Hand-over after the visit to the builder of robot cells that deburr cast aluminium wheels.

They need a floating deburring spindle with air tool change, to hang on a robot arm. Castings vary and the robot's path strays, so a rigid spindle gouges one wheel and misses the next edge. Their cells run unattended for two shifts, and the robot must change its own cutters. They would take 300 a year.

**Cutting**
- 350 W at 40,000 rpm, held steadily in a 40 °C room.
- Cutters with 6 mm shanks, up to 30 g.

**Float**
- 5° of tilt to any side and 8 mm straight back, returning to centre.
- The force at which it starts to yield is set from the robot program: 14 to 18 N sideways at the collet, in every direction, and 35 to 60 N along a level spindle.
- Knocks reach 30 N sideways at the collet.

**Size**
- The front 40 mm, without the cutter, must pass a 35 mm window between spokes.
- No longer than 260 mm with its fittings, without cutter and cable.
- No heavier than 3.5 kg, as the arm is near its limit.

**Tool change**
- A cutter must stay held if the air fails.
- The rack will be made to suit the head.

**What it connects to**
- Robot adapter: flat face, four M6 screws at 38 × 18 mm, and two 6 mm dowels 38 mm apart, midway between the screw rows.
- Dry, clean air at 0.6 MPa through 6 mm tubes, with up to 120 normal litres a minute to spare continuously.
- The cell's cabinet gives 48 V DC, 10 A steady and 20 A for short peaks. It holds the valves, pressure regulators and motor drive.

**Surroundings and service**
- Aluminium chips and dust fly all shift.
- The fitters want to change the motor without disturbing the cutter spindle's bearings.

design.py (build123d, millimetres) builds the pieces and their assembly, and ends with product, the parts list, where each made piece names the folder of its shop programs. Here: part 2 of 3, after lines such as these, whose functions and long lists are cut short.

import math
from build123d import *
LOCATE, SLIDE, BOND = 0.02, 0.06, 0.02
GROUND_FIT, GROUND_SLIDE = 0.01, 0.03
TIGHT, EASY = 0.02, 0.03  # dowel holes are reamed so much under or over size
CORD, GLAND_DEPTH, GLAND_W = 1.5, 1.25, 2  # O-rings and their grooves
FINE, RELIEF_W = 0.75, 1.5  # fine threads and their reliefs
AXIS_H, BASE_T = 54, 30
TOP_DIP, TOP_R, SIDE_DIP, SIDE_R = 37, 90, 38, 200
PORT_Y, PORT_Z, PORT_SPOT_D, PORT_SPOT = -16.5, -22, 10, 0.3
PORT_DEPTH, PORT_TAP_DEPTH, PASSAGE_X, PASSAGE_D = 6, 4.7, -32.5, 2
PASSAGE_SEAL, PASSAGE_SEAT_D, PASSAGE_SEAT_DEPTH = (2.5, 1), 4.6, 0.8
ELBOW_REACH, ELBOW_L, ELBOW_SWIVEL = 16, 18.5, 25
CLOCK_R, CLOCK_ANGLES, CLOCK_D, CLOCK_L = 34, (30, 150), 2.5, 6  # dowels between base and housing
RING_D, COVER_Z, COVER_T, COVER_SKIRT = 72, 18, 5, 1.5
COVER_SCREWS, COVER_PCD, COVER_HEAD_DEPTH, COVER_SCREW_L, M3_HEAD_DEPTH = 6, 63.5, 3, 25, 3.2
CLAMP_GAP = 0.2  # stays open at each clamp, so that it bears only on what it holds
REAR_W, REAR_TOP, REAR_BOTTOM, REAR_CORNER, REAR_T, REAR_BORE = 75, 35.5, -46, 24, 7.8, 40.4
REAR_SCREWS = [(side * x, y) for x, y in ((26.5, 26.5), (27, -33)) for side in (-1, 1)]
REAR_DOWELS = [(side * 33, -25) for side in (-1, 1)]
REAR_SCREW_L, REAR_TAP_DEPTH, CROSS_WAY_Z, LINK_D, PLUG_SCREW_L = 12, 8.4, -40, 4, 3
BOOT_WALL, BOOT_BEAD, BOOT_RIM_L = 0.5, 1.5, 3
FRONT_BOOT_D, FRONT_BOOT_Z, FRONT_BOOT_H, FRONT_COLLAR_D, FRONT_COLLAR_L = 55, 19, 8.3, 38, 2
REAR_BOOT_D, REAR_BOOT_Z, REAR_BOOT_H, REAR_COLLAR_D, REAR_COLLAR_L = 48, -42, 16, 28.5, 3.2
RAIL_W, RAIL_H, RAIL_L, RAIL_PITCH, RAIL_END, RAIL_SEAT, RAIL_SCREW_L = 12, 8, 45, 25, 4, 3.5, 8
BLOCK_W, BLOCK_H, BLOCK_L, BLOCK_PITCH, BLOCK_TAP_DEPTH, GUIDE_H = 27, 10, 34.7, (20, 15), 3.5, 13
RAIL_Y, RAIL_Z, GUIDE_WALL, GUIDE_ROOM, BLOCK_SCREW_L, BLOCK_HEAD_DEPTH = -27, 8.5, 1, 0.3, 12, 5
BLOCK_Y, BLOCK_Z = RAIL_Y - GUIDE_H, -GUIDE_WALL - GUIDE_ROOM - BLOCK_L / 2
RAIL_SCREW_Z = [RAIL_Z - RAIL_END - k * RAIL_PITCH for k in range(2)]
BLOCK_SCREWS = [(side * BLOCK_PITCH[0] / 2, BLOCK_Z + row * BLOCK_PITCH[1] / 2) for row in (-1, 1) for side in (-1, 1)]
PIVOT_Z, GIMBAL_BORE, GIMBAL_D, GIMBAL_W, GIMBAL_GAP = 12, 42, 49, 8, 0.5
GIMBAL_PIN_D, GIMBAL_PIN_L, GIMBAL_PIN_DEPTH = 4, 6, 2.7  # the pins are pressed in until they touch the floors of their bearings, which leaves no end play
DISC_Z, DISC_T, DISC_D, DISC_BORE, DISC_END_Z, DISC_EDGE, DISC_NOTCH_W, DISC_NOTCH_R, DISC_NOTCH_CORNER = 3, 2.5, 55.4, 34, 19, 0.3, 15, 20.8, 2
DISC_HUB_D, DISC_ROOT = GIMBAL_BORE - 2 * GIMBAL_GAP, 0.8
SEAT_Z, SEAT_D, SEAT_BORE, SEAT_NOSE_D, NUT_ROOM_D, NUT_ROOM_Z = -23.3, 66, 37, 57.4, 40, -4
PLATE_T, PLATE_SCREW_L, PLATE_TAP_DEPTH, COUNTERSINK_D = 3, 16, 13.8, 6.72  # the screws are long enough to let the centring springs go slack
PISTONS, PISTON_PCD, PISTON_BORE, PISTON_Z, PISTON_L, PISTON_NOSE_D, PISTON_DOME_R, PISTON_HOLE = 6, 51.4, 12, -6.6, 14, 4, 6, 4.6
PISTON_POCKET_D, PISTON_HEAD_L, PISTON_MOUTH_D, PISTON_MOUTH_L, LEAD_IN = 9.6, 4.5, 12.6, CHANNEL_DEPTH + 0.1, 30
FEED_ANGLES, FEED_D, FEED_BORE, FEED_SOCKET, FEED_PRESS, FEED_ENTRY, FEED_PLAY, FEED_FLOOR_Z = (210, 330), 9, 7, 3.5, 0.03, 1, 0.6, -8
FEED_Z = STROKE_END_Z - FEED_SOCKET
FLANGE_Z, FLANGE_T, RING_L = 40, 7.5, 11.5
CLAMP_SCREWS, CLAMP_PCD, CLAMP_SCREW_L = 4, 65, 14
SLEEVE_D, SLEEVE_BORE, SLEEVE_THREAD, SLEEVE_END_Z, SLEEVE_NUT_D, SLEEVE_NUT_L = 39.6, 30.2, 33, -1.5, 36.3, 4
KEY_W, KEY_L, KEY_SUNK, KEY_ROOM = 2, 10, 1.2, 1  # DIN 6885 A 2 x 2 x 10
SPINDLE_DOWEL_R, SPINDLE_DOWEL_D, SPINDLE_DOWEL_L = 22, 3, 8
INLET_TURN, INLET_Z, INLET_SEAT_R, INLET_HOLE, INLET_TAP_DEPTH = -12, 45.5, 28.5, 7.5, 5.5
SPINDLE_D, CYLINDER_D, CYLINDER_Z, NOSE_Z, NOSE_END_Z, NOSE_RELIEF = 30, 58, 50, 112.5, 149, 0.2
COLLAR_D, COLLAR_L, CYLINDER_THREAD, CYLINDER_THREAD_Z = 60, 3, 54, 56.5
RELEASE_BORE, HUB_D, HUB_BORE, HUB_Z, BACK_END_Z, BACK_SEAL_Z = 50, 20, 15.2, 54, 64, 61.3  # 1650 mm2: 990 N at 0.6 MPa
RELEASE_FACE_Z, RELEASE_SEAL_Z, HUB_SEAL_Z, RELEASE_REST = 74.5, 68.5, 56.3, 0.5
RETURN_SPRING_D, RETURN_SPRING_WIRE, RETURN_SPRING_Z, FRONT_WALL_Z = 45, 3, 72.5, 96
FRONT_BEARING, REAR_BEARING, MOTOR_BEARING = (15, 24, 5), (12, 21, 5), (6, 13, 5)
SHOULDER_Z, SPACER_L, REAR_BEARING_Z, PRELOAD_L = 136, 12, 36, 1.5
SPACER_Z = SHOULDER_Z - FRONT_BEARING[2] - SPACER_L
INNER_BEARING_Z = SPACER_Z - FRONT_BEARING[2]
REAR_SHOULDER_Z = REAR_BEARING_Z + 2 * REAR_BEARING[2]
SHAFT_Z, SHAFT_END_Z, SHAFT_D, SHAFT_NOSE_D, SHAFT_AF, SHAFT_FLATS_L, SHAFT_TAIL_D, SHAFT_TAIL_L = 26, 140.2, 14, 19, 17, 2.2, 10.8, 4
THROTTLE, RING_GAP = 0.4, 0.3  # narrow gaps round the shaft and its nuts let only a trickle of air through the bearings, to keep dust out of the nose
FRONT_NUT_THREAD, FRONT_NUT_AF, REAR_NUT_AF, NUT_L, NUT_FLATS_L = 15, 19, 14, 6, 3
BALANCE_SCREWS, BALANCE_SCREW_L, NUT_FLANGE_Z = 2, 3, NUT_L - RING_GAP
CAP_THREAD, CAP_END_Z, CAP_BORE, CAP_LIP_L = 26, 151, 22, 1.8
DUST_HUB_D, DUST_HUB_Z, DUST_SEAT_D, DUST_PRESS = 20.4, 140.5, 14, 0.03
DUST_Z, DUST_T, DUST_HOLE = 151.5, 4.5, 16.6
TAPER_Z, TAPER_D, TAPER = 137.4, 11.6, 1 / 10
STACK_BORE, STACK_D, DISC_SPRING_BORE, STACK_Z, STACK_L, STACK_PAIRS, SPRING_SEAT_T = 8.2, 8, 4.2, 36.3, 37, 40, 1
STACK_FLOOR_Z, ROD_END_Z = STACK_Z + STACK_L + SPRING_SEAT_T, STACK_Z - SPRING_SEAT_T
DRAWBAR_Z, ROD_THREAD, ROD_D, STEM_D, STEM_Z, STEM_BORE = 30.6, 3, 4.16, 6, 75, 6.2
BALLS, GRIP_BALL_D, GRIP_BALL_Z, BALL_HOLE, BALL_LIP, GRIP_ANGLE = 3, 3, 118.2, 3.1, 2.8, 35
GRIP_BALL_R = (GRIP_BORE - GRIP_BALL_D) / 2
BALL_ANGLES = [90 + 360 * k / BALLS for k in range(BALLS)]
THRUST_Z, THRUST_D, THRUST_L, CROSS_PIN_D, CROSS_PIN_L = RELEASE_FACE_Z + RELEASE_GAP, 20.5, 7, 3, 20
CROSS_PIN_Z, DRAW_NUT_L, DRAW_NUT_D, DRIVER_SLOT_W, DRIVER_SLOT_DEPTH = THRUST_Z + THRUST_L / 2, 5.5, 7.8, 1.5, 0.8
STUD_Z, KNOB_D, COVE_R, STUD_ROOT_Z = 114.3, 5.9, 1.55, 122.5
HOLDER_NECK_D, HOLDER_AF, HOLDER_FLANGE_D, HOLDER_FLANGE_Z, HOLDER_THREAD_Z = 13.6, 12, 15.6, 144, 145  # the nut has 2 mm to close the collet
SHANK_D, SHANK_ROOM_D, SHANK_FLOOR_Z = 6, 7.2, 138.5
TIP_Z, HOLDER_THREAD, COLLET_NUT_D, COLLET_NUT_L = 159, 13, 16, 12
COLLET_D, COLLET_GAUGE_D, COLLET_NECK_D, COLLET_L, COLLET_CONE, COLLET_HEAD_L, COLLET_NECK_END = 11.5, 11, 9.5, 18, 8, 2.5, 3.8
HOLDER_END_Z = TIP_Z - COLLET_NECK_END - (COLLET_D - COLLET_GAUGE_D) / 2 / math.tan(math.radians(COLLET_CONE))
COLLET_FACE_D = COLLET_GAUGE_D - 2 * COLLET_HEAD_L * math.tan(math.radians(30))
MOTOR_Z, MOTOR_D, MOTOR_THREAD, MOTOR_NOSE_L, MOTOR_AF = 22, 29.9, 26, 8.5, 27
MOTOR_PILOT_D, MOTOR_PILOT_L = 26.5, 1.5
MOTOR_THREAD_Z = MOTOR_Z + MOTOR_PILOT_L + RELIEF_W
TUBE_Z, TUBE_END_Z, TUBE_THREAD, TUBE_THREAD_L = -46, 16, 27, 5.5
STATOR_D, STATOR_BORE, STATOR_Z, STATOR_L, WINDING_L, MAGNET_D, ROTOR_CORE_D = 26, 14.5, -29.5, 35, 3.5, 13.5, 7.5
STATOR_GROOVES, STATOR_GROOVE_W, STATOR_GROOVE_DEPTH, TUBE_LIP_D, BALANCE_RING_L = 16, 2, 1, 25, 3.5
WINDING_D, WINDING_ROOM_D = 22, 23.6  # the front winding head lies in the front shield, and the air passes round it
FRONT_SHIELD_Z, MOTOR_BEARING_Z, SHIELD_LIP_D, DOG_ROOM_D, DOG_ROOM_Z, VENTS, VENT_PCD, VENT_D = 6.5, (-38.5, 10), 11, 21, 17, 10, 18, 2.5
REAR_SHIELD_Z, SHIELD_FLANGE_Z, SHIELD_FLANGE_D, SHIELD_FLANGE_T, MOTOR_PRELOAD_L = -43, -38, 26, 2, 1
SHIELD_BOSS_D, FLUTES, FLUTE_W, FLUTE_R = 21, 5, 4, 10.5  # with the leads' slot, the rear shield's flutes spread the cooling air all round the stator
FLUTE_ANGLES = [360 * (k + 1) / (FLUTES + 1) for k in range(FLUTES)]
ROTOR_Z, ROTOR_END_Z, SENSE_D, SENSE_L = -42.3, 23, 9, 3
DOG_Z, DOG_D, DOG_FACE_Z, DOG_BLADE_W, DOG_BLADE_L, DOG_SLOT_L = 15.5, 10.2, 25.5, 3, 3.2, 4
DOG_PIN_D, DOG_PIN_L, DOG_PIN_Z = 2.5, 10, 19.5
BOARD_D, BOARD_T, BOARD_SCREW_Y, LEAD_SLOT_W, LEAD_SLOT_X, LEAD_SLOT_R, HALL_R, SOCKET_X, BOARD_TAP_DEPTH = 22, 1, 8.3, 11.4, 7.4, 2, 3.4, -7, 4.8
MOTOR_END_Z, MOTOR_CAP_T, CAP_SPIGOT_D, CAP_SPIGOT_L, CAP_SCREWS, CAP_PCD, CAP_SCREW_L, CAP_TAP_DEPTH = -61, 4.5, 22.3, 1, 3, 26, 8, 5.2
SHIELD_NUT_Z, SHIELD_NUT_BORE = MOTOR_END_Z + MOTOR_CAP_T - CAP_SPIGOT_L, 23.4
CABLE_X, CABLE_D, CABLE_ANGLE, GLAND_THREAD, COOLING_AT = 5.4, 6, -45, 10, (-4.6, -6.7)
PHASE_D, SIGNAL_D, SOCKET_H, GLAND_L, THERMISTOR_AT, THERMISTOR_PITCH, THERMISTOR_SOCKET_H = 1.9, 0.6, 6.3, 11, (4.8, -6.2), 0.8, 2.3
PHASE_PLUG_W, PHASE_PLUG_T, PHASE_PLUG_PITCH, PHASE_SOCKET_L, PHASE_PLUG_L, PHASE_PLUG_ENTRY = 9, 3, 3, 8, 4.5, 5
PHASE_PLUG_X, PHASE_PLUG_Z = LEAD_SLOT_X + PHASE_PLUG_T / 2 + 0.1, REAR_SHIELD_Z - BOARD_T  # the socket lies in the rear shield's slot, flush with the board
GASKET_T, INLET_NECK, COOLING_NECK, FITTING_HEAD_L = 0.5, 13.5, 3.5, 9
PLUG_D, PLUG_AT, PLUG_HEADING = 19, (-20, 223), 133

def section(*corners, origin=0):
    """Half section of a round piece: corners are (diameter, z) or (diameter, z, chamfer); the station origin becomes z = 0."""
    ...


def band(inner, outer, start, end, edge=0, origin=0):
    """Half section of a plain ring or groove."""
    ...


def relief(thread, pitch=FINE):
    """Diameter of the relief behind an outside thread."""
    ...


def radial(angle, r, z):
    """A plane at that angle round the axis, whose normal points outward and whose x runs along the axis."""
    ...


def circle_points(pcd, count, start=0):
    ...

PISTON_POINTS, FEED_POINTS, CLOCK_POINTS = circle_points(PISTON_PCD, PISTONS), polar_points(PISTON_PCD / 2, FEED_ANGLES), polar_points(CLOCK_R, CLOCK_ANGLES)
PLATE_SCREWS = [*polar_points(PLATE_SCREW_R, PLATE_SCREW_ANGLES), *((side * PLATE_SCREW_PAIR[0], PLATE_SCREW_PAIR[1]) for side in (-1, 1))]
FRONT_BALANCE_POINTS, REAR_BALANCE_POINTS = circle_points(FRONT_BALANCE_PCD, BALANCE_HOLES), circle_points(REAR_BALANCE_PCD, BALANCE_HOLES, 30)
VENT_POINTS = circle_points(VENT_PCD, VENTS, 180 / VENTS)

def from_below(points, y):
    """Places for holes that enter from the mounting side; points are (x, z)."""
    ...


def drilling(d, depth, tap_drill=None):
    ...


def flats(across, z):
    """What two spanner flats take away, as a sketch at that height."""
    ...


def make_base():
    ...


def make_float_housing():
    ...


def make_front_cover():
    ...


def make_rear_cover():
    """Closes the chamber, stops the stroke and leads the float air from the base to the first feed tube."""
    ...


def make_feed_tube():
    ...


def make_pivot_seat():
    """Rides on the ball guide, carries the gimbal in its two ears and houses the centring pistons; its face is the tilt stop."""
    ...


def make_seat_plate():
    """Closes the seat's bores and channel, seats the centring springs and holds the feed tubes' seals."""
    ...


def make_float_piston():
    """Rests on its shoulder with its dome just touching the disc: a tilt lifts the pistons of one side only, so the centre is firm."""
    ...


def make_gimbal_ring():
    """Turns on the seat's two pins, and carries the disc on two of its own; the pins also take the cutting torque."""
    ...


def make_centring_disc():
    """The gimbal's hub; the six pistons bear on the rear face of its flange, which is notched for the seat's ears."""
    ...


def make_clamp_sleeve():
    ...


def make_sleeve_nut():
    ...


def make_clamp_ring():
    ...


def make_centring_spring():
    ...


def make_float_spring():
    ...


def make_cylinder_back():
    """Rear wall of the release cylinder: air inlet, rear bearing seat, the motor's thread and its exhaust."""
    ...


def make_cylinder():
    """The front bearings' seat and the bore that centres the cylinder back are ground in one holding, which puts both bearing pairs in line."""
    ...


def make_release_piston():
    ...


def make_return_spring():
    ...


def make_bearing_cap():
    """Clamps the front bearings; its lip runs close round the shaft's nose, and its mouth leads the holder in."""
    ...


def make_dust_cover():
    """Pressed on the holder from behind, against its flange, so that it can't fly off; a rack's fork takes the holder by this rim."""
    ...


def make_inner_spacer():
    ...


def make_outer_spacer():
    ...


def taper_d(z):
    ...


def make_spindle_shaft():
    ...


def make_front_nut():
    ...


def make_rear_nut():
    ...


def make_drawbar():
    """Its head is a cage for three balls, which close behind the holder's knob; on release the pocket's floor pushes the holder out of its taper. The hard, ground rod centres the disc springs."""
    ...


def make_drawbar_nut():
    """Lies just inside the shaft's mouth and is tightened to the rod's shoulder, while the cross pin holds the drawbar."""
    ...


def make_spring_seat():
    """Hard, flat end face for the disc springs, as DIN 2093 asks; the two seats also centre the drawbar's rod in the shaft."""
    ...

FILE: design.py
def make_thrust_collar():
    with BuildPart() as collar:
        revolve(band(SHAFT_D + GROUND_SLIDE, THRUST_D, -THRUST_L / 2, THRUST_L / 2, 0.3), Axis.Z)
        with Locations(radial(90, 0, 0)):
            Hole((CROSS_PIN_D - TIGHT) / 2)
    return collar.part


def collet_d(z):
    return COLLET_GAUGE_D - 2 * (HOLDER_END_Z - z) * math.tan(math.radians(COLLET_CONE))


def collet_z(d):
    return HOLDER_END_Z - (COLLET_GAUGE_D - d) / 2 / math.tan(math.radians(COLLET_CONE))


def make_tool_holder():
    """A 1:10 taper, which bears 1.9 N m before it lifts, with an ER11 seat; the cove behind its knob takes the balls."""
    neck_z, seat, off = TAPER_Z + RING_GAP, DUST_SEAT_D + DUST_PRESS, COVE_R - GRIP_BALL_D / 2
    cove_r, cove_z = GRIP_BALL_R + off * math.sin(math.radians(GRIP_ANGLE)), GRIP_BALL_Z + off * math.cos(math.radians(GRIP_ANGLE))
    stud = 2 * (cove_r - COVE_R)
    with BuildPart() as holder:
        with BuildSketch(Plane.XZ) as half:
            add(Plane.XZ.to_local_coords(section(
                (0, STUD_Z), (KNOB_D, STUD_Z, 1), (KNOB_D, cove_z), (stud, cove_z), (stud, STUD_ROOT_Z), (taper_d(STUD_ROOT_Z), STUD_ROOT_Z, 0.5), (taper_d(neck_z), neck_z),
                (HOLDER_NECK_D, neck_z, 0.3), (HOLDER_NECK_D, DUST_HUB_Z), (seat, DUST_HUB_Z + 0.5), (seat, HOLDER_FLANGE_Z), (HOLDER_FLANGE_D, HOLDER_FLANGE_Z),
                (HOLDER_FLANGE_D, HOLDER_THREAD_Z, 0.2), (relief(HOLDER_THREAD), HOLDER_THREAD_Z), (relief(HOLDER_THREAD), HOLDER_THREAD_Z + RELIEF_W),
                (HOLDER_THREAD, HOLDER_THREAD_Z + RELIEF_W), (HOLDER_THREAD, HOLDER_END_Z, 0.6), (COLLET_GAUGE_D, HOLDER_END_Z), (SHANK_ROOM_D, collet_z(SHANK_ROOM_D)),
                (SHANK_ROOM_D, SHANK_FLOOR_Z), (0, SHANK_FLOOR_Z - 0.3 * SHANK_ROOM_D), origin=TAPER_Z)))
            with Locations((cove_r, cove_z - TAPER_Z)):
                Circle(COVE_R, mode=Mode.SUBTRACT)
            fillet(half.vertices().sort_by_distance((stud / 2, STUD_ROOT_Z - TAPER_Z))[0], 0.5)
        revolve(axis=Axis.Z)
        extrude(flats(HOLDER_AF, neck_z - TAPER_Z), DUST_HUB_Z - neck_z, mode=Mode.SUBTRACT)  # for the bench fixture in which the collet nut is tightened
    return holder.part


# ---------------------------------------------------------------- motor
def make_motor_tube():
    """The stator goes in from the front, up to the lip that centres the rear shield."""
    rear_end, front_start, lip = TUBE_Z + TUBE_THREAD_L, TUBE_END_Z - TUBE_THREAD_L, TUBE_LIP_D
    flange_seat, step = SHIELD_FLANGE_D + 0.1, SHIELD_FLANGE_Z + SHIELD_FLANGE_T
    with BuildPart() as tube:
        revolve(section((TUBE_THREAD, TUBE_Z), (MOTOR_D, TUBE_Z, 0.3), (MOTOR_D, TUBE_END_Z, 0.3), (TUBE_THREAD, TUBE_END_Z, 0.3), (TUBE_THREAD, front_start), (TUBE_THREAD + 0.3, front_start),
                        (TUBE_THREAD + 0.3, front_start - RELIEF_W), (STATOR_D, front_start - RELIEF_W, 0.3), (STATOR_D, STATOR_Z),
                        (lip, STATOR_Z), (lip, step, 0.2), (flange_seat, step), (flange_seat, rear_end + RELIEF_W),
                        (TUBE_THREAD + 0.3, rear_end + RELIEF_W), (TUBE_THREAD + 0.3, rear_end), (TUBE_THREAD, rear_end), origin=TUBE_Z), Axis.Z)
    return tube.part


def make_front_shield():
    pilot, thread_z, floor = STATOR_D - LOCATE, TUBE_END_Z - TUBE_THREAD_L - 0.5, MOTOR_BEARING_Z[1] + MOTOR_BEARING[2]
    end = MOTOR_Z + MOTOR_NOSE_L
    with BuildPart() as shield:
        revolve(section((WINDING_ROOM_D, FRONT_SHIELD_Z, 0.2), (pilot, FRONT_SHIELD_Z, 0.4), (pilot, thread_z), (TUBE_THREAD, thread_z + 0.6), (TUBE_THREAD, TUBE_END_Z - RELIEF_W),
                        (relief(TUBE_THREAD), TUBE_END_Z - RELIEF_W), (relief(TUBE_THREAD), TUBE_END_Z), (MOTOR_D, TUBE_END_Z, 0.3), (MOTOR_D, MOTOR_Z, 0.3), (MOTOR_PILOT_D - LOCATE, MOTOR_Z),
                        (MOTOR_PILOT_D - LOCATE, MOTOR_Z + MOTOR_PILOT_L, 0.3), (relief(MOTOR_THREAD), MOTOR_Z + MOTOR_PILOT_L),
                        (relief(MOTOR_THREAD), MOTOR_THREAD_Z), (MOTOR_THREAD, MOTOR_THREAD_Z), (MOTOR_THREAD, end, 0.6), (DOG_ROOM_D, end, 0.3), (DOG_ROOM_D, DOG_ROOM_Z),
                        (SHIELD_LIP_D, DOG_ROOM_Z), (SHIELD_LIP_D, floor), (MOTOR_BEARING[1], floor), (MOTOR_BEARING[1], MOTOR_BEARING_Z[1], 0.4), (WINDING_ROOM_D, MOTOR_BEARING_Z[1]),
                        origin=FRONT_SHIELD_Z), Axis.Z)
        with Locations(*VENT_POINTS):
            Hole(VENT_D / 2)
        extrude(flats(MOTOR_AF, TUBE_END_Z - FRONT_SHIELD_Z), MOTOR_Z - TUBE_END_Z, mode=Mode.SUBTRACT)
    return shield.part


def lead_slot():
    """Room for the phase plug, and the way for the thermistor's leads and some of the cooling air past the rear shield and the board."""
    with BuildSketch() as sketch:
        with Locations((LEAD_SLOT_X, 0)):
            RectangleRounded(10, LEAD_SLOT_W, LEAD_SLOT_R, align=(Align.MIN, Align.CENTER))
    return sketch.sketch


def make_rear_shield():
    pilot, step, front = TUBE_LIP_D - LOCATE, SHIELD_FLANGE_Z + SHIELD_FLANGE_T, MOTOR_BEARING_Z[0] + MOTOR_BEARING[2]
    floor, boss = MOTOR_BEARING_Z[0] - MOTOR_PRELOAD_L, SHIELD_BOSS_D
    with BuildPart() as shield:
        revolve(section((SHIELD_LIP_D, REAR_SHIELD_Z, 0.3), (boss, REAR_SHIELD_Z, 0.3), (boss, SHIELD_FLANGE_Z), (SHIELD_FLANGE_D, SHIELD_FLANGE_Z), (SHIELD_FLANGE_D, step), (pilot, step),
                        (pilot, front, 0.4), (MOTOR_BEARING[1], front, 0.3), (MOTOR_BEARING[1], floor), (SHIELD_LIP_D, floor), origin=REAR_SHIELD_Z), Axis.Z)
        extrude(lead_slot(), front - REAR_SHIELD_Z, mode=Mode.SUBTRACT)
        with BuildSketch(), Locations(*[Rot(0, 0, angle) for angle in FLUTE_ANGLES]):
            SlotCenterPoint((SHIELD_FLANGE_D / 2, 0), (FLUTE_R, 0), FLUTE_W)
        extrude(amount=front - REAR_SHIELD_Z, mode=Mode.SUBTRACT)
        with Locations(*[Location((0, side * BOARD_SCREW_Y, 0), (180, 0, 0)) for side in (-1, 1)]):
            add(drilling(2, BOARD_TAP_DEPTH, 1.6), mode=Mode.SUBTRACT)
    return shield.part


def make_shield_nut():
    """Clamps the rear shield. It turns round the leads without twisting them, and the board comes out through it."""
    shoulder, thread_end, step = TUBE_Z - CLAMP_GAP, TUBE_Z + TUBE_THREAD_L + 0.5, REAR_SHIELD_Z - 1.5
    collar = shoulder - REAR_COLLAR_L
    with BuildPart() as nut:
        revolve(section((CAP_SPIGOT_D, SHIELD_NUT_Z, 0.2), (MOTOR_D, SHIELD_NUT_Z, 0.2), (MOTOR_D, collar, 0.2), (REAR_COLLAR_D, collar), (REAR_COLLAR_D, shoulder),
                        (relief(TUBE_THREAD), shoulder), (relief(TUBE_THREAD), shoulder + RELIEF_W),
                        (TUBE_THREAD, shoulder + RELIEF_W), (TUBE_THREAD, thread_end), (relief(TUBE_THREAD), thread_end + 0.6), (relief(TUBE_THREAD), SHIELD_FLANGE_Z),
                        (SHIELD_NUT_BORE, SHIELD_FLANGE_Z, 0.3), (SHIELD_NUT_BORE, step), (CAP_SPIGOT_D, step - 0.5), origin=SHIELD_NUT_Z), Axis.Z)
        with PolarLocations(CAP_PCD / 2, CAP_SCREWS, 60), Locations(Rot(180, 0, 0)):
            add(drilling(2, CAP_TAP_DEPTH, 1.6), mode=Mode.SUBTRACT)  # these holes also take the pin spanner
    return nut.part


def make_motor_cap():
    spigot, flange = CAP_SPIGOT_D - SLIDE, MOTOR_CAP_T - CAP_SPIGOT_L
    with BuildPart() as cap:
        revolve(section((0, 0), (MOTOR_D, 0, 0.3), (MOTOR_D, flange, 0.2), (spigot, flange), (spigot, MOTOR_CAP_T, 0.3), (0, MOTOR_CAP_T)), Axis.Z)
        with PolarLocations(CAP_PCD / 2, CAP_SCREWS, 60):
            Hole(1.1)
        with Locations((CABLE_X, 0)):
            Hole(GLAND_THREAD / 2)  # M10 x 1 for the cable gland
        with Locations(COOLING_AT):
            Hole(2.5)  # M5 for the cooling air
    return cap.part


def make_motor_shaft():
    journal, rear, front = MOTOR_BEARING[0], MOTOR_BEARING_Z[0] + MOTOR_BEARING[2], MOTOR_BEARING_Z[1]
    core, stop = ROTOR_CORE_D - BOND, STATOR_Z + STATOR_L
    with BuildPart() as shaft:
        revolve(section((0, ROTOR_Z), (journal, ROTOR_Z, 0.3), (journal, rear), (core, rear, 0.2), (core, stop), (ROTOR_CORE_D + 2.5, stop), (ROTOR_CORE_D + 2.5, stop + 2.5, 0.3),
                        (core, stop + 2.5), (core, front), (journal, front), (journal, ROTOR_END_Z, 0.4), (0, ROTOR_END_Z), origin=ROTOR_Z), Axis.Z)
        with Locations(radial(0, 0, DOG_PIN_Z - ROTOR_Z)):
            Hole((DOG_PIN_D - TIGHT) / 2)
    return shaft.part


def make_balance_ring():
    """The rotor is balanced by drilling this ring and the shaft's collar."""
    with BuildPart() as ring:
        revolve(band(ROTOR_CORE_D, MAGNET_D, 0, BALANCE_RING_L, 0.2), Axis.Z)
    return ring.part


def make_drive_dog():
    """Its hardened blade runs in the spindle shaft's slot, in MoS2 paste."""
    bore = MOTOR_BEARING[0] + LOCATE
    with BuildPart() as dog:
        revolve(section((bore, DOG_Z, 0.3), (DOG_D, DOG_Z, 0.3), (DOG_D, DOG_FACE_Z + DOG_BLADE_L, 0.4), (0, DOG_FACE_Z + DOG_BLADE_L), (0, ROTOR_END_Z + 0.5), (bore, ROTOR_END_Z + 0.5),
                        origin=DOG_FACE_Z), Axis.Z)
        extrude(flats(DOG_BLADE_W, 0), DOG_BLADE_L, mode=Mode.SUBTRACT)
        with Locations(radial(90, 0, DOG_PIN_Z - DOG_FACE_Z)):
            Hole((DOG_PIN_D + EASY) / 2)
    return dog.part


def make_hall_board():
    with BuildPart() as board:
        with BuildSketch():
            Circle(BOARD_D / 2)
            with Locations((0, BOARD_SCREW_Y), (0, -BOARD_SCREW_Y)):
                Circle(1.1, mode=Mode.SUBTRACT)
        extrude(amount=BOARD_T)
        extrude(lead_slot(), BOARD_T, mode=Mode.SUBTRACT)
    return board.part


# ---------------------------------------------------------------- bought parts
def make_ring(inner, outer, length, edge=0):
    with BuildPart() as ring:
        revolve(band(inner, outer, 0, length, edge), Axis.Z)
    return ring.part


def make_cap_screw(d, length):
    """ISO 4762."""
    head, key = {2: (3.8, 1.5), 3: (5.5, 2.5)}[d]
    with BuildPart() as screw:
        revolve(section((0, -length), (d, -length, 0.12 * d), (d, 0), (head, 0), (head, d, 0.09 * d), (0, d)), Axis.Z)
        with BuildSketch(Plane.XY.offset(d)):
            RegularPolygon(key / 2, 6, major_radius=False)
        extrude(amount=-0.55 * d, mode=Mode.SUBTRACT)
    return screw.part


def make_countersunk_screw(length):
    """ISO 10642, M3."""
    with BuildPart() as screw:
        revolve(section((0, -length), (3, -length, 0.3), (3, (3 - COUNTERSINK_D) / 2), (COUNTERSINK_D, 0), (0, 0)), Axis.Z)
        with BuildSketch():
            RegularPolygon(1, 6, major_radius=False)
        extrude(amount=-1.3, mode=Mode.SUBTRACT)
    return screw.part


def make_set_screw(d, length):
    """ISO 4026."""
    with BuildPart() as screw:
        revolve(section((0, -length), (d, -length, 0.12 * d), (d, 0), (0, 0)), Axis.Z)
        with BuildSketch():
            RegularPolygon({2: 0.9, 3: 1.5}[d] / 2, 6, major_radius=False)
        extrude(amount=-1.2, mode=Mode.SUBTRACT)
    return screw.part


def make_dowel(d, length, edge=0.1):
    """ISO 2338, or ISO 8734 if hardened."""
    return make_ring(0, d, length, edge * d)


def make_o_ring(bore, cord=CORD):
    with BuildPart() as ring:
        Torus((bore + cord) / 2, cord / 2)
    return ring.part


def make_boot(bore, body, collar_d, collar_z, collar_l, height):
    """Its rim lies in a bore, its collar in a groove of the body that moves, and the fold between them rolls."""
    outer, inner = bore / 2 - BOOT_WALL, body / 2 + 0.1
    fold = (outer - inner) / 2
    with BuildPart() as boot:
        with BuildSketch(Plane.XZ), Locations((inner + fold, height - fold)):
            Circle(fold)
            Circle(fold - BOOT_WALL, mode=Mode.SUBTRACT)
            Rectangle(3 * fold, 2 * fold, align=(Align.CENTER, Align.MAX), mode=Mode.SUBTRACT)
        revolve(axis=Axis.Z)
        revolve(band(2 * (outer - BOOT_WALL), 2 * outer, 0, height - fold), Axis.Z)
        revolve(band(2 * inner, 2 * (inner + BOOT_WALL), collar_z, height - fold), Axis.Z)
        revolve(band(bore - 2 * BOOT_BEAD, bore, 0, BOOT_RIM_L), Axis.Z)
        revolve(band(collar_d, collar_d + 2 * BOOT_BEAD, collar_z, collar_z + collar_l), Axis.Z)
    return boot.part


def rail_section(play=0):
    with BuildSketch() as sketch:
        with Locations((0, -RAIL_H / 2)):
            Rectangle(RAIL_W + 2 * play, RAIL_H + 2 * play)
        with Locations(*[(side * RAIL_W / 2, 2.5 - RAIL_H) for side in (-1, 1)]):
            Circle(1.2 - play, mode=Mode.SUBTRACT)
    return sketch.sketch


def make_guide_rail():
    with BuildPart() as rail:
        extrude(rail_section(), -RAIL_L)
        with Locations(*from_below([(0, z - RAIL_Z) for z in RAIL_SCREW_Z], -RAIL_H)):
            CounterBoreHole(1.75, 3, RAIL_H - RAIL_SEAT)
    return rail.part


def make_guide_block():
    with BuildPart() as block:
        with BuildSketch():
            with Locations((0, -GUIDE_H)):
                Rectangle(BLOCK_W, BLOCK_H, align=(Align.CENTER, Align.MIN))
            add(rail_section(GROUND_SLIDE / 2), mode=Mode.SUBTRACT)
        extrude(amount=BLOCK_L / 2, both=True)
        with Locations(*from_below([(x, z - BLOCK_Z) for x, z in BLOCK_SCREWS], -GUIDE_H)):
            add(drilling(3, BLOCK_TAP_DEPTH), mode=Mode.SUBTRACT)
    return block.part


def make_ball():
    with BuildPart() as ball:
        Sphere(GRIP_BALL_D / 2)
    return ball.part


def make_key():
    with BuildPart() as key:
        with BuildSketch():
            SlotOverall(KEY_L, KEY_W)
        extrude(amount=KEY_W)
    return key.part


def make_bearing_outer(bore, outside, width):
    """Outer ring of an open spindle bearing, with its raceway."""
    depth = (outside - bore) / 2
    with BuildPart() as ring:
        revolve(band(outside - 0.62 * depth, outside, 0, width, 0.3), Axis.Z)
        with Locations((0, 0, width / 2)):
            Torus((bore + outside) / 4, 0.27 * depth + 0.015, mode=Mode.SUBTRACT)
    return ring.part


def make_bearing_inner(bore, outside, width):
    depth = (outside - bore) / 2
    with BuildPart() as ring:
        revolve(band(bore, bore + 0.62 * depth, 0, width, 0.3), Axis.Z)
        with Locations((0, 0, width / 2)), PolarLocations((bore + outside) / 4, bore // 2 + 6, 10):
            Sphere(0.27 * depth)
    return ring.part


def make_disc_springs():
    pitch, bore = STACK_L / STACK_PAIRS, DISC_SPRING_BORE
    gap = pitch - 0.8
    outside = [p for k in range(1, STACK_PAIRS, 2) for p in ((STACK_D, k * pitch - gap), (bore + 0.8, k * pitch), (STACK_D, k * pitch + gap))]
    inside = [p for k in range(STACK_PAIRS - 2, 0, -2) for p in ((bore, k * pitch + gap), (STACK_D - 0.8, k * pitch), (bore, k * pitch - gap))]
    with BuildPart() as stack:
        revolve(section((bore, 0), (STACK_D, 0), *outside, (STACK_D, STACK_L), (bore, STACK_L), *inside), Axis.Z)
    return stack.part

def make_collet():
    neck, head = TIP_Z - COLLET_NECK_END, TIP_Z - COLLET_HEAD_L
    with BuildPart() as collet:
        revolve(section((SHANK_D, TIP_Z - COLLET_L), (collet_d(TIP_Z - COLLET_L), TIP_Z - COLLET_L), (COLLET_D, neck), (COLLET_NECK_D, neck), (COLLET_NECK_D, head), (COLLET_GAUGE_D, head),
                        (COLLET_FACE_D, TIP_Z), (SHANK_D, TIP_Z, 0.2), origin=TIP_Z), Axis.Z)
        for start, angle in ((2.5 - COLLET_L, 90), (-COLLET_L - 1.5, 30)):  # slit from each end in turn
            with BuildSketch(Plane.XY.offset(start)):
                with PolarLocations(COLLET_D / 2, 3, angle):
                    Rectangle(COLLET_D / 2 + 1, 0.4)
            extrude(amount=COLLET_L, mode=Mode.SUBTRACT)
    return collet.part


def make_collet_nut():
    ring, ring_z, ring_end = COLLET_NECK_D + 1, 0.3 - COLLET_NECK_END, -COLLET_HEAD_L - 0.2
    with BuildPart() as nut:
        revolve(section((HOLDER_THREAD, -COLLET_NUT_L, 0.3), (COLLET_NUT_D, -COLLET_NUT_L, 0.3), (COLLET_NUT_D, 0, 0.5), (COLLET_FACE_D, 0), (COLLET_GAUGE_D + 0.2, ring_end + 0.03),
                        (COLLET_GAUGE_D + 0.2, ring_end), (ring, ring_end), (ring, ring_z, 0.3), (HOLDER_THREAD, ring_z)), Axis.Z)
        with PolarLocations(COLLET_NUT_D / 2, 4):
            Box(3, 2.5, 2 * COLLET_HEAD_L, mode=Mode.SUBTRACT)  # for the castellated spanner
    return nut.part


def make_stator():
    inner, outer = STATOR_BORE + 1, WINDING_D
    with BuildPart() as stator:
        revolve(section((inner, -WINDING_L, 0.6), (outer, -WINDING_L, 0.6), (outer, 0), (STATOR_D - BOND, 0, 0.2), (STATOR_D - BOND, STATOR_L), (outer, STATOR_L), (outer, STATOR_L + WINDING_L, 0.6),
                        (inner, STATOR_L + WINDING_L, 0.6), (inner, STATOR_L), (STATOR_BORE, STATOR_L), (STATOR_BORE, 0), (inner, 0)), Axis.Z)
        with BuildSketch(), PolarLocations(STATOR_D / 2, STATOR_GROOVES):  # most of the cooling air runs along these grooves, the rest through the air gap
            Rectangle(2 * STATOR_GROOVE_DEPTH, STATOR_GROOVE_W)
        extrude(amount=STATOR_L, mode=Mode.SUBTRACT)
    return stator.part


def phase_tongue():
    """Round at one end and square at the other, so that plug and socket mate one way only."""
    with BuildSketch() as sketch:
        SlotOverall(PHASE_PLUG_W - 1, PHASE_PLUG_T - 1, rotation=90)
        with Locations((0, PHASE_PLUG_W / 2 - 1.2)):
            Rectangle(PHASE_PLUG_T, PHASE_PLUG_T, align=(Align.CENTER, Align.MIN), mode=Mode.SUBTRACT)
    return sketch.sketch


def make_phase_socket():
    with BuildPart() as socket:
        with BuildSketch():
            SlotOverall(PHASE_PLUG_W, PHASE_PLUG_T, rotation=90)
        extrude(amount=PHASE_SOCKET_L)
        extrude(phase_tongue(), PHASE_PLUG_ENTRY, mode=Mode.SUBTRACT)
    return socket.part


def make_phase_plug():
    with BuildPart() as plug:
        with BuildSketch():
            SlotOverall(PHASE_PLUG_W, PHASE_PLUG_T, rotation=90)
        extrude(amount=-PHASE_PLUG_L)
        extrude(phase_tongue(), PHASE_PLUG_ENTRY)
    return plug.part


def make_elbow():
    """Push-in elbow, M5 to 6 mm tube; the tube leaves along +X."""
    with BuildPart() as elbow:
        revolve(section((0, -4), (5, -4, 0.4), (5, 0), (8, 0), (8, 3), (9.4, 3), (9.4, ELBOW_REACH), (0, ELBOW_REACH)), Axis.Z)
        with BuildSketch():
            RegularPolygon(4.1, 6, major_radius=False)
        extrude(amount=2.8)
        with Locations((0, 0, ELBOW_REACH)):
            Sphere(4.7)
        with Locations(Plane.YZ.offset(0).shift_origin((0, 0, ELBOW_REACH))):
            add(make_tube_socket(9.4, 11.8, ELBOW_L))
            with Locations((0, 0, ELBOW_L)):
                Hole(3, ELBOW_L - 6, mode=Mode.SUBTRACT)
            Cylinder(1.25, ELBOW_L, align=(Align.CENTER, Align.CENTER, Align.MIN), mode=Mode.SUBTRACT)
        with Locations((0, 0, ELBOW_REACH + 1.25)):
            Cylinder(1.25, ELBOW_REACH + 6, align=(Align.CENTER, Align.CENTER, Align.MAX), mode=Mode.SUBTRACT)
    return elbow.part


def make_tube_socket(neck, body, length):
    with BuildPart() as socket:
        revolve(section((0, 0), (neck, 0), (neck, length - 14), (body, length - 13), (body, length - 2.2, 0.6), (8, length - 2.2), (8, length - 1.2), (body - 1.3, length - 1.2),
                        (body - 1.3, length, 0.3), (0, length)), Axis.Z)
    return socket.part


def make_push_in(neck):
    """Straight push-in fitting, M5 to 6 mm tube, with its hexagon at the end of the neck."""
    with BuildPart() as fitting:
        revolve(section((2.5, -4), (5, -4, 0.4), (5, 0), (6.8, 0), (6.8, neck), (10, neck, 0.6), (10, neck + FITTING_HEAD_L, 0.3), (7.4, neck + FITTING_HEAD_L), (7.4, neck + 6), (8.4, neck + 6), (8.4, neck + 5),
                        (6, neck + 5), (6, neck - 1), (2.5, neck - 2)), Axis.Z)
        with BuildSketch(Plane.XY.offset(neck - 1.5)):
            RegularPolygon(3.5, 6, major_radius=False)
            Circle(3.2, mode=Mode.SUBTRACT)
        extrude(amount=-min(neck - 1.5, 5))
    return fitting.part


def make_release_button():
    with BuildPart() as button:
        revolve(section((6, -4), (8.4, -4), (8.4, -3), (7.4, -3), (7.4, 0.6), (9.4, 0.6), (9.4, 2, 0.5), (6, 2, 0.3)), Axis.Z)
    return button.part


def make_cable_gland():
    with BuildPart() as gland:
        revolve(section((CABLE_D, -MOTOR_CAP_T), (GLAND_THREAD, -MOTOR_CAP_T, 0.4), (GLAND_THREAD, 0), (11.4, 0), (11.4, GLAND_L, 1.6), (CABLE_D, GLAND_L)), Axis.Z)
        for start, length in ((0, 2.5), (4, 5)):
            with BuildSketch(Plane.XY.offset(start)):
                RegularPolygon(6, 6, major_radius=False)
                Circle(5, mode=Mode.SUBTRACT)
            extrude(amount=length)
    return gland.part


def make_plug():
    """Circular motor plug; the cable enters at z = 0."""
    with BuildPart() as plug:
        revolve(section((CABLE_D, 0), (11, 0, 1), (11, 6), (PLUG_D, 6, 1), (PLUG_D, 11, 1), (15.5, 11), (15.5, 30), (17, 30, 0.4), (17, 35), (PLUG_D, 35, 0.6), (PLUG_D, 46, 0.6),
                        (16, 46), (16, 39), (13.6, 39), (13.6, 48, 0.4), (0, 48), (0, 28), (CABLE_D, 28)), Axis.Z)
        with Locations((0, 0, 48)):
            with PolarLocations(4.4, 10, 18):
                Hole(0.6, 5)
            with Locations((0, 6.8)):
                Box(1.6, 1.6, 12, mode=Mode.SUBTRACT)  # keyway
    return plug.part


# ---------------------------------------------------------------- the product
HEAD = Location((0, 0, AXIS_H), (90, 0, 0))  # the spindle lies level and points along -y
FORWARD, BACKWARD, UP, DOWN = [0, -1, 0], [0, 1, 0], [0, 0, 1], [0, 0, -1]
TURNED = Rot(0, 180, 0)


def at(z, x=0, y=0):
    return HEAD * Pos(x, y, z)


def rear(z, x=0, y=0):
    """The motor's rear end stands turned to the cable's side."""
    return HEAD * Rot(0, 0, CABLE_ANGLE) * Pos(x, y, z)


def spot(z, x=0, y=0):
    return list(at(z, x, y).position)


def outward(angle):
    return [math.cos(math.radians(angle)), 0, math.sin(math.radians(angle))]


def copies(name, count, first=1):
    return [f"{name}-{k}" for k in range(first, first + count)]


if __name__ == "__main__":
    cover_screw, clamp_screw, board_screw = make_cap_screw(3, COVER_SCREW_L), make_cap_screw(3, CLAMP_SCREW_L), make_cap_screw(2, 5)
    cap_screw, rear_screw, plate_screw = make_cap_screw(2, CAP_SCREW_L), make_cap_screw(3, REAR_SCREW_L), make_countersunk_screw(PLATE_SCREW_L)
    rail_screw, block_screw, balance_screw = make_cap_screw(3, RAIL_SCREW_L), make_cap_screw(3, BLOCK_SCREW_L), make_set_screw(2, BALANCE_SCREW_L)
    housing_dowel, gimbal_pin = make_dowel(CLOCK_D, CLOCK_L), make_dowel(GIMBAL_PIN_D, GIMBAL_PIN_L, 0.15)
    piston, centring_spring, feed_tube, float_spring, float_seal = make_float_piston(), make_centring_spring(), make_feed_tube(), make_float_spring(), make_o_ring(FEED_D)
    ball, button, release_seal, spring_seat = make_ball(), make_release_button(), make_o_ring(47), make_spring_seat()
    pin_places = [(0, DISC_HUB_D), (180, DISC_HUB_D), (90, GIMBAL_D), (270, GIMBAL_D)]
    # the balancing machine gives the places of the balancing screws
    balance_places = [(z, x, y) for z, points in ((INNER_BEARING_Z - NUT_L, FRONT_BALANCE_POINTS), (REAR_BEARING_Z - 0.5 - BALANCE_SCREW_L, REAR_BALANCE_POINTS))
                      for x, y in points[:BALANCE_SCREWS]]
    rear_collar_z = REAR_BOOT_Z - TUBE_Z + CLAMP_GAP
    front_outer, front_inner = make_bearing_outer(*FRONT_BEARING), make_bearing_inner(*FRONT_BEARING)
    rear_outer, rear_inner = make_bearing_outer(*REAR_BEARING), make_bearing_inner(*REAR_BEARING)
    motor_outer, motor_inner = make_bearing_outer(*MOTOR_BEARING), make_bearing_inner(*MOTOR_BEARING)
    front_stations, rear_stations = (SPACER_Z + SPACER_L, INNER_BEARING_Z), (REAR_BEARING_Z + REAR_BEARING[2], REAR_BEARING_Z)
    gasket, on_gasket = make_ring(5, 7.2, GASKET_T), Pos(0, 0, GASKET_T)
    inlet = HEAD * Location(radial(180 + INLET_TURN, INLET_SEAT_R, INLET_Z))
    cooling = rear(MOTOR_END_Z, *COOLING_AT) * TURNED
    swivel = math.radians(ELBOW_SWIVEL)
    elbow = HEAD * Location(Plane((-SIDE_DIP + PORT_SPOT, PORT_Y, PORT_Z), x_dir=(0, -math.cos(swivel), math.sin(swivel)), z_dir=(-1, 0, 0)))
    plug_way = Vector(math.cos(math.radians(PLUG_HEADING)), math.sin(math.radians(PLUG_HEADING)), 0)
    plug = Location(Plane((*PLUG_AT, PLUG_D / 2), z_dir=plug_way))
    cover_face, board_face = COVER_Z + COVER_T, REAR_SHIELD_Z - BOARD_T

    assembly = Compound(children=[
        at(0) * make_base(),  # Base-1
        *[at(z - CLOCK_L / 2, x, y) * housing_dowel for z, points in ((0, CLOCK_POINTS), (-BASE_T, REAR_DOWELS)) for x, y in points],  # Housing dowel
        elbow * on_gasket * make_elbow(),  # Float elbow-1
        at(0) * make_float_housing(),  # Float housing-1
        at(COVER_Z) * make_front_cover(),  # Front cover-1
        *[at(cover_face - COVER_HEAD_DEPTH, x, y) * cover_screw for x, y in circle_points(COVER_PCD, COVER_SCREWS)],  # Cover screw
        at(FRONT_BOOT_Z) * make_boot(FRONT_BOOT_D, SLEEVE_D, FRONT_COLLAR_D, 0, FRONT_COLLAR_L, FRONT_BOOT_H),  # Front boot-1
        at(-BASE_T) * make_rear_cover(),  # Rear cover-1
        *[at(-BASE_T - REAR_T + M3_HEAD_DEPTH, x, y) * TURNED * rear_screw for x, y in REAR_SCREWS],  # Rear screw
        at(REAR_BOOT_Z) * TURNED * make_boot(REAR_BOOT_D, MOTOR_D, REAR_COLLAR_D, rear_collar_z, REAR_COLLAR_L, REAR_BOOT_H),  # Rear boot-1
        at(PASSAGE_SEAT_DEPTH / 2 - BASE_T, PASSAGE_X, PORT_Y) * make_o_ring(*PASSAGE_SEAL),  # Passage seal-1
        at(CROSS_WAY_Z, -REAR_W / 2, PORT_Y) * Rot(0, -90, 0) * make_set_screw(3, PLUG_SCREW_L),  # Plug screw-1
        *[at(FEED_Z, x, y) * feed_tube for x, y in FEED_POINTS],  # Feed tube
        *[at(FEED_Z, x, y) * float_spring for x, y in FEED_POINTS],  # Float spring
        at(BLOCK_Z, 0, RAIL_Y) * make_guide_block(),  # Guide block-1
        *[HEAD * place * block_screw for place in from_below(BLOCK_SCREWS, BLOCK_HEAD_DEPTH - AXIS_H)],  # Block screw
        at(RAIL_Z, 0, RAIL_Y) * make_guide_rail(),  # Guide rail-1
        *[HEAD * place * rail_screw for place in from_below([(0, z) for z in RAIL_SCREW_Z], RAIL_Y - RAIL_SEAT)],  # Rail screw
        at(PIVOT_Z) * make_pivot_seat(),  # Pivot seat-1
        at(SEAT_Z) * make_seat_plate(),  # Seat plate-1
        *[at(SEAT_Z - PLATE_T, x, y) * TURNED * plate_screw for x, y in PLATE_SCREWS],  # Plate screw
        *[at(PISTON_Z, x, y) * piston for x, y in PISTON_POINTS],  # Float piston
        *[at(PISTON_Z - PISTON_HEAD_L / 2, x, y) * float_seal for x, y in PISTON_POINTS],  # Float seal
        *[at(SEAT_Z - GLAND_W / 2, x, y) * float_seal for x, y in FEED_POINTS],  # Float seal
        *[at(SEAT_Z, x, y) * centring_spring for x, y in PISTON_POINTS],  # Centring spring
        at(PIVOT_Z) * make_gimbal_ring(),  # Gimbal ring-1
        *[HEAD * Location(radial(angle, d / 2 - GIMBAL_PIN_DEPTH, PIVOT_Z)) * gimbal_pin for angle, d in pin_places],  # Gimbal pin
        at(PIVOT_Z) * Rot(0, 0, 90) * make_centring_disc(),  # Centring disc-1
        at(FLANGE_Z) * make_clamp_sleeve(),  # Clamp sleeve-1
        HEAD * Location(radial(90, DISC_BORE / 2 - KEY_SUNK, PIVOT_Z)) * make_key(),  # Key-1
        at(DISC_Z - SLEEVE_NUT_L) * make_sleeve_nut(),  # Sleeve nut-1
        at(FLANGE_Z - SPINDLE_DOWEL_L / 2, 0, -SPINDLE_DOWEL_R) * make_dowel(SPINDLE_DOWEL_D, SPINDLE_DOWEL_L),  # Spindle dowel-1
        at(FLANGE_Z) * Rot(0, 0, INLET_TURN) * make_clamp_ring(),  # Clamp ring-1
        *[at(FLANGE_Z + RING_L - M3_HEAD_DEPTH, x, y) * clamp_screw for x, y in circle_points(CLAMP_PCD, CLAMP_SCREWS)],  # Clamp screw
        inlet * on_gasket * make_push_in(INLET_NECK),  # Release fitting-1
        inlet * on_gasket * Pos(0, 0, INLET_NECK + FITTING_HEAD_L) * button,  # Release fitting button-1
        at(FLANGE_Z) * Rot(0, 0, INLET_TURN) * make_cylinder_back(),  # Cylinder back-1
        at(BACK_SEAL_Z) * release_seal,  # Cylinder seal-1
        at(NOSE_Z) * make_cylinder(),  # Cylinder-1
        at(RELEASE_FACE_Z) * make_release_piston(),  # Release piston-1
        at(RELEASE_SEAL_Z) * release_seal,  # Cylinder seal-2
        at(HUB_SEAL_Z) * make_o_ring(17),  # Hub seal-1
        at(RETURN_SPRING_Z) * make_return_spring(),  # Return spring-1
        at(SHOULDER_Z) * make_bearing_cap(),  # Bearing cap-1
        *[at(z) * front_outer for z in front_stations],  # Front bearing outer
        *[at(z) * front_inner for z in front_stations],  # Front bearing inner
        at(SPACER_Z) * make_outer_spacer(),  # Outer spacer-1
        at(SPACER_Z) * make_inner_spacer(),  # Inner spacer-1
        *[at(z) * rear_outer for z in rear_stations],  # Rear bearing outer
        *[at(z) * rear_inner for z in rear_stations],  # Rear bearing inner
        at(REAR_SHOULDER_Z) * make_ring(18.4, REAR_BEARING[1] - 0.3, PRELOAD_L),  # Spindle wave spring-1
        at(SHAFT_Z) * make_spindle_shaft(),  # Spindle shaft-1
        at(INNER_BEARING_Z - NUT_L) * make_front_nut(),  # Front nut-1
        at(REAR_BEARING_Z - NUT_L) * make_rear_nut(),  # Rear nut-1
        *[at(*place) * TURNED * balance_screw for place in balance_places],  # Balance screw
        at(GRIP_BALL_Z) * make_drawbar(),  # Drawbar-1
        *[HEAD * Location(radial(angle, GRIP_BALL_R, GRIP_BALL_Z)) * ball for angle in BALL_ANGLES],  # Grip ball
        at(STACK_Z) * make_disc_springs(),  # Disc springs-1
        *[at(z) * spring_seat for z in (STACK_Z + STACK_L, ROD_END_Z)],  # Spring seat
        at(ROD_END_Z) * make_drawbar_nut(),  # Drawbar nut-1
        at(CROSS_PIN_Z) * make_thrust_collar(),  # Thrust collar-1
        HEAD * Location(radial(90, -CROSS_PIN_L / 2, CROSS_PIN_Z)) * make_dowel(CROSS_PIN_D, CROSS_PIN_L),  # Cross pin-1
        at(TAPER_Z) * make_tool_holder(),  # Tool holder-1
        at(DUST_Z) * make_dust_cover(),  # Dust cover-1
        at(TIP_Z) * make_collet(),  # Collet-1
        at(TIP_Z) * make_collet_nut(),  # Collet nut-1
        at(TUBE_Z) * make_motor_tube(),  # Motor tube-1
        at(STATOR_Z) * make_stator(),  # Stator-1
        at(FRONT_SHIELD_Z) * make_front_shield(),  # Front shield-1
        rear(REAR_SHIELD_Z) * make_rear_shield(),  # Rear shield-1
        at(MOTOR_BEARING_Z[0] - MOTOR_PRELOAD_L) * make_ring(SHIELD_LIP_D, MOTOR_BEARING[1] - 0.2, MOTOR_PRELOAD_L),  # Motor wave spring-1
        *[at(z) * motor_outer for z in MOTOR_BEARING_Z],  # Motor bearing outer
        *[at(z) * motor_inner for z in MOTOR_BEARING_Z],  # Motor bearing inner
        at(ROTOR_Z) * make_motor_shaft(),  # Motor shaft-1
        at(STATOR_Z) * make_ring(ROTOR_CORE_D, MAGNET_D, STATOR_L, 0.2),  # Rotor-1
        at(STATOR_Z - BALANCE_RING_L) * make_balance_ring(),  # Balance ring-1
        at(ROTOR_Z) * make_ring(MOTOR_BEARING[0] + BOND, SENSE_D, SENSE_L, 0.2),  # Sensor magnet-1
        at(DOG_FACE_Z) * Rot(0, 0, 90) * make_drive_dog(),  # Drive dog-1
        HEAD * Location(radial(0, -DOG_PIN_L / 2, DOG_PIN_Z)) * make_dowel(DOG_PIN_D, DOG_PIN_L),  # Dog pin-1
        rear(REAR_SHIELD_Z) * Rot(180, 0, 0) * make_hall_board(),  # Hall board-1
        *[rear(board_face, 0, side * BOARD_SCREW_Y) * TURNED * board_screw for side in (-1, 1)],  # Board screw
        rear(SHIELD_NUT_Z) * make_shield_nut(),  # Shield nut-1
        rear(PHASE_PLUG_Z, PHASE_PLUG_X) * make_phase_socket(),  # Phase socket-1
        rear(PHASE_PLUG_Z, PHASE_PLUG_X) * make_phase_plug(),  # Phase plug-1
        rear(MOTOR_END_Z) * make_motor_cap(),  # Motor cap-1
        *[rear(MOTOR_END_Z, x, y) * TURNED * cap_screw for x, y in circle_points(CAP_PCD, CAP_SCREWS, 60)],  # Cap screw
        rear(MOTOR_END_Z, CABLE_X) * TURNED * Rot(0, 0, 30) * make_cable_gland(),  # Cable gland-1
        cooling * on_gasket * make_push_in(COOLING_NECK),  # Cooling fitting-1
        cooling * on_gasket * Pos(0, 0, COOLING_NECK + FITTING_HEAD_L) * button,  # Cooling fitting button-1
        *[port * gasket for port in (elbow, inlet, cooling)],  # Sealing washer
        plug * make_plug(),  # Motor plug-1
    ])

    def made(name, material, finish, *threads):
        return {name: {"folder": name.lower().replace(" ", "_"), "material": material, "finish": finish, **({"threads": list(threads)} if threads else {})}}

    def bought(name, what, finish=None, **more):
        return {name: {"bought": what, **({"finish": finish} if finish else {}), **more}}

    def bearing_rings(name, kind, sizes, grams):
        what = "{} P4, {} x {} x {}, ceramic balls, greased".format(kind, *sizes)
        return {f"{name} bearing {ring}": {"bought": what, "finish": "steel", "material": BEARING_STEEL, "grams": grams / 2} for ring in ("outer", "inner")}

    def thread(male, d, pitch, start, end, origin=0):
        return {"male": male, "d": d, "pitch": pitch, "from": [0, 0, start - origin], "to": [0, 0, end - origin]}

    def put(names, way, travel, **more):
        return {"put": [names] if isinstance(names, str) else names, "from": way, "travel": travel, **more}

    def fitting_steps(name, parts, washer, way):
        """The washer is captive on the fitting's stud."""
        return [{"group": name, "steps": [{"put": parts}, put(washer, [-v for v in way], 6)]}, put("@" + name, way, 16)]

    def bearing(name, k):
        return [f"{name} bearing outer-{k}", f"{name} bearing inner-{k}"]

    def lead(d, finish, *points):
        return {"d": d, "finish": finish, "through": [["spindle body", list(rear(*point).position), FORWARD] for point in points]}

    def thermistor_lead(side):
        """From its plug on the board, which faces backward, through the slot to the winding."""
        x, y = PHASE_PLUG_X - side * SIGNAL_D / 2, PHASE_PLUG_W / 2 + SIGNAL_D
        socket = rear(board_face - THERMISTOR_SOCKET_H, THERMISTOR_AT[0] + side * THERMISTOR_PITCH / 2, -THERMISTOR_AT[1])
        return {"d": SIGNAL_D, "finish": "white plastic",
                "through": [["spindle body", list(socket.position), BACKWARD], *lead(SIGNAL_D, None, (board_face, x, y), (winding, x, y))["through"]]}

    ALUMINIUM, HARD_ALUMINIUM, STAINLESS, HARD_STAINLESS = "aluminium 6061-T6", "aluminium 7075-T6", "stainless steel 303", "stainless steel 420"
    ALLOY, CASE_STEEL, BEARING_STEEL = "alloy steel 42CrMo4", "case-hardening steel 16MnCr5", "bearing steel 100Cr6"
    BLACK, BRIGHT = "#1b1c20 anodised aluminium", "polished stainless steel"
    MOTOR = f"frameless brushless motor, slotless, 2 poles, {STATOR_D} x {STATOR_L + 2 * WINDING_L:g}, 48 V 350 W 40000 rpm, air-cooled by 100 NL/min, potted class H winding with 10k thermistor"
    GUIDE, PHASE_PLUG = f"linear ball guide MGN12C, light preload, rail {RAIL_L} long", "keyed 3-pole micro power plug and socket, 3 mm pitch, 10 A, 15 A peak"
    PUSH_IN, M5_STUD = "push-in fitting M5 for 6 mm tube", [thread(True, 5, 0.8, 0, -4)]
    balls, pistons = [f"ball {k + 1}" for k in range(BALLS)], [f"float piston {k + 1}" for k in range(PISTONS)]
    piston_copies = list(zip(pistons, copies("Float piston", PISTONS)))
    draw_parts = ["Drawbar-1", "Drawbar nut-1", "Spring seat-2", "Thrust collar-1", "Cross pin-1"]
    gland_in, gland_out, winding = MOTOR_END_Z + MOTOR_CAP_T, MOTOR_END_Z - GLAND_L, STATOR_Z - WINDING_L
    phases = list(zip(("red plastic", "yellow plastic", "blue plastic"), (-1, 0, 1)))

    product = {
        "name": "Floating deburring spindle with air tool change",
        "yearly": 300,
        "pieces": {
            **made("Base", ALUMINIUM, "#1522c8 anodised aluminium"),
            **made("Float housing", ALUMINIUM, BLACK),
            **made("Front cover", ALUMINIUM, BLACK),
            **made("Rear cover", ALUMINIUM, BLACK),
            **made("Feed tube", STAINLESS, "stainless steel"),
            **made("Float spring", "spring steel", "blackened steel"),
            **made("Pivot seat", HARD_ALUMINIUM, BLACK),
            **made("Seat plate", STAINLESS, "stainless steel"),
            **made("Float piston", HARD_STAINLESS, "stainless steel"),
            **made("Centring spring", "spring steel", "blackened steel"),
            **made("Gimbal ring", "phosphor bronze", "bronze"),
            **made("Centring disc", ALLOY, "steel"),
            **made("Clamp sleeve", HARD_ALUMINIUM, BLACK, thread(True, SLEEVE_THREAD, FINE, SLEEVE_END_Z, DISC_Z, FLANGE_Z)),
            **made("Sleeve nut", STAINLESS, "stainless steel", thread(False, SLEEVE_THREAD, FINE, 0, SLEEVE_NUT_L)),
            **made("Clamp ring", ALUMINIUM, BLACK),
            **made("Cylinder back", STAINLESS, "stainless steel", thread(True, CYLINDER_THREAD, 1, CYLINDER_Z + 2, CYLINDER_THREAD_Z, FLANGE_Z),
                   thread(False, MOTOR_THREAD, FINE, MOTOR_THREAD_Z, MOTOR_Z + MOTOR_NOSE_L, FLANGE_Z)),
            **made("Cylinder", STAINLESS, BRIGHT, thread(False, CYLINDER_THREAD, 1, CYLINDER_Z, CYLINDER_THREAD_Z, NOSE_Z),
                   thread(False, CAP_THREAD, FINE, SHOULDER_Z + RELIEF_W, NOSE_END_Z, NOSE_Z)),
            **made("Release piston", ALLOY, "blackened steel"),
            **made("Return spring", "spring steel", "blackened steel"),
            **made("Bearing cap", STAINLESS, "stainless steel", thread(True, CAP_THREAD, FINE, SHOULDER_Z, CAP_END_Z, SHOULDER_Z)),
            **made("Dust cover", HARD_STAINLESS, "stainless steel"),
            **made("Inner spacer", ALLOY, "steel"),
            **made("Outer spacer", ALLOY, "steel"),
            **made("Spindle shaft", CASE_STEEL, "steel", thread(True, REAR_BEARING[0], FINE, SHAFT_Z + SHAFT_TAIL_L, REAR_BEARING_Z - 1, SHAFT_Z),
                   thread(True, FRONT_NUT_THREAD, FINE, INNER_BEARING_Z - NUT_L - 1, INNER_BEARING_Z - 1, SHAFT_Z)),
            **made("Front nut", ALLOY, "blackened steel", thread(False, FRONT_NUT_THREAD, FINE, 0, NUT_L)),
            **made("Rear nut", ALLOY, "blackened steel", thread(False, REAR_BEARING[0], FINE, 0, NUT_L)),
            **made("Drawbar", CASE_STEEL, "steel", thread(True, ROD_THREAD, 0.5, DRAWBAR_Z, ROD_END_Z - RELIEF_W, GRIP_BALL_Z)),
            **made("Drawbar nut", ALLOY, "blackened steel", thread(False, ROD_THREAD, 0.5, -DRAW_NUT_L, 0)),
            **made("Spring seat", BEARING_STEEL, "steel"),
            **made("Thrust collar", ALLOY, "blackened steel"),

            **made("Tool holder", CASE_STEEL, "steel", thread(True, HOLDER_THREAD, FINE, HOLDER_THREAD_Z + RELIEF_W, HOLDER_END_Z, TAPER_Z)),
            **made("Motor tube", STAINLESS, "stainless steel", thread(False, TUBE_THREAD, FINE, 0, TUBE_THREAD_L),
                   thread(False, TUBE_THREAD, FINE, TUBE_END_Z - TUBE_THREAD_L, TUBE_END_Z, TUBE_Z)),
            **made("Front shield", STAINLESS, "stainless steel", thread(True, TUBE_THREAD, FINE, TUBE_END_Z - TUBE_THREAD_L - 0.5, TUBE_END_Z - RELIEF_W, FRONT_SHIELD_Z),
                   thread(True, MOTOR_THREAD, FINE, MOTOR_THREAD_Z, MOTOR_Z + MOTOR_NOSE_L, FRONT_SHIELD_Z)),
            **made("Rear shield", STAINLESS, "stainless steel"),
            **made("Shield nut", ALUMINIUM, BLACK, thread(True, TUBE_THREAD, FINE, TUBE_Z + RELIEF_W, TUBE_Z + TUBE_THREAD_L + 0.5, SHIELD_NUT_Z)),
            **made("Motor cap", ALUMINIUM, BLACK),
            **made("Motor shaft", HARD_STAINLESS, "stainless steel"),
            **made("Balance ring", "brass C360", "brass"),
            **made("Drive dog", ALLOY, "blackened steel"),
            **made("Hall board", "FR4", "green plastic"),
            **bought("Cover screw", f"ISO4762 M3x{COVER_SCREW_L} with locking patch", "blackened steel"),  # tightened to 0.6 N m
            **bought("Rear screw", f"ISO4762 M3x{REAR_SCREW_L} with locking patch", "blackened steel"),
            **bought("Block screw", f"ISO4762 M3x{BLOCK_SCREW_L} with locking patch", "blackened steel"),
            **bought("Rail screw", f"ISO4762 M3x{RAIL_SCREW_L} with locking patch", "blackened steel"),
            **bought("Plate screw", f"ISO10642 M3x{PLATE_SCREW_L} with locking patch", "blackened steel"),
            **bought("Plug screw", f"ISO4026 M3x{PLUG_SCREW_L} with thread sealant", "blackened steel"),
            **bought("Balance screw", f"ISO4026 M2x{BALANCE_SCREW_L}", "blackened steel"),
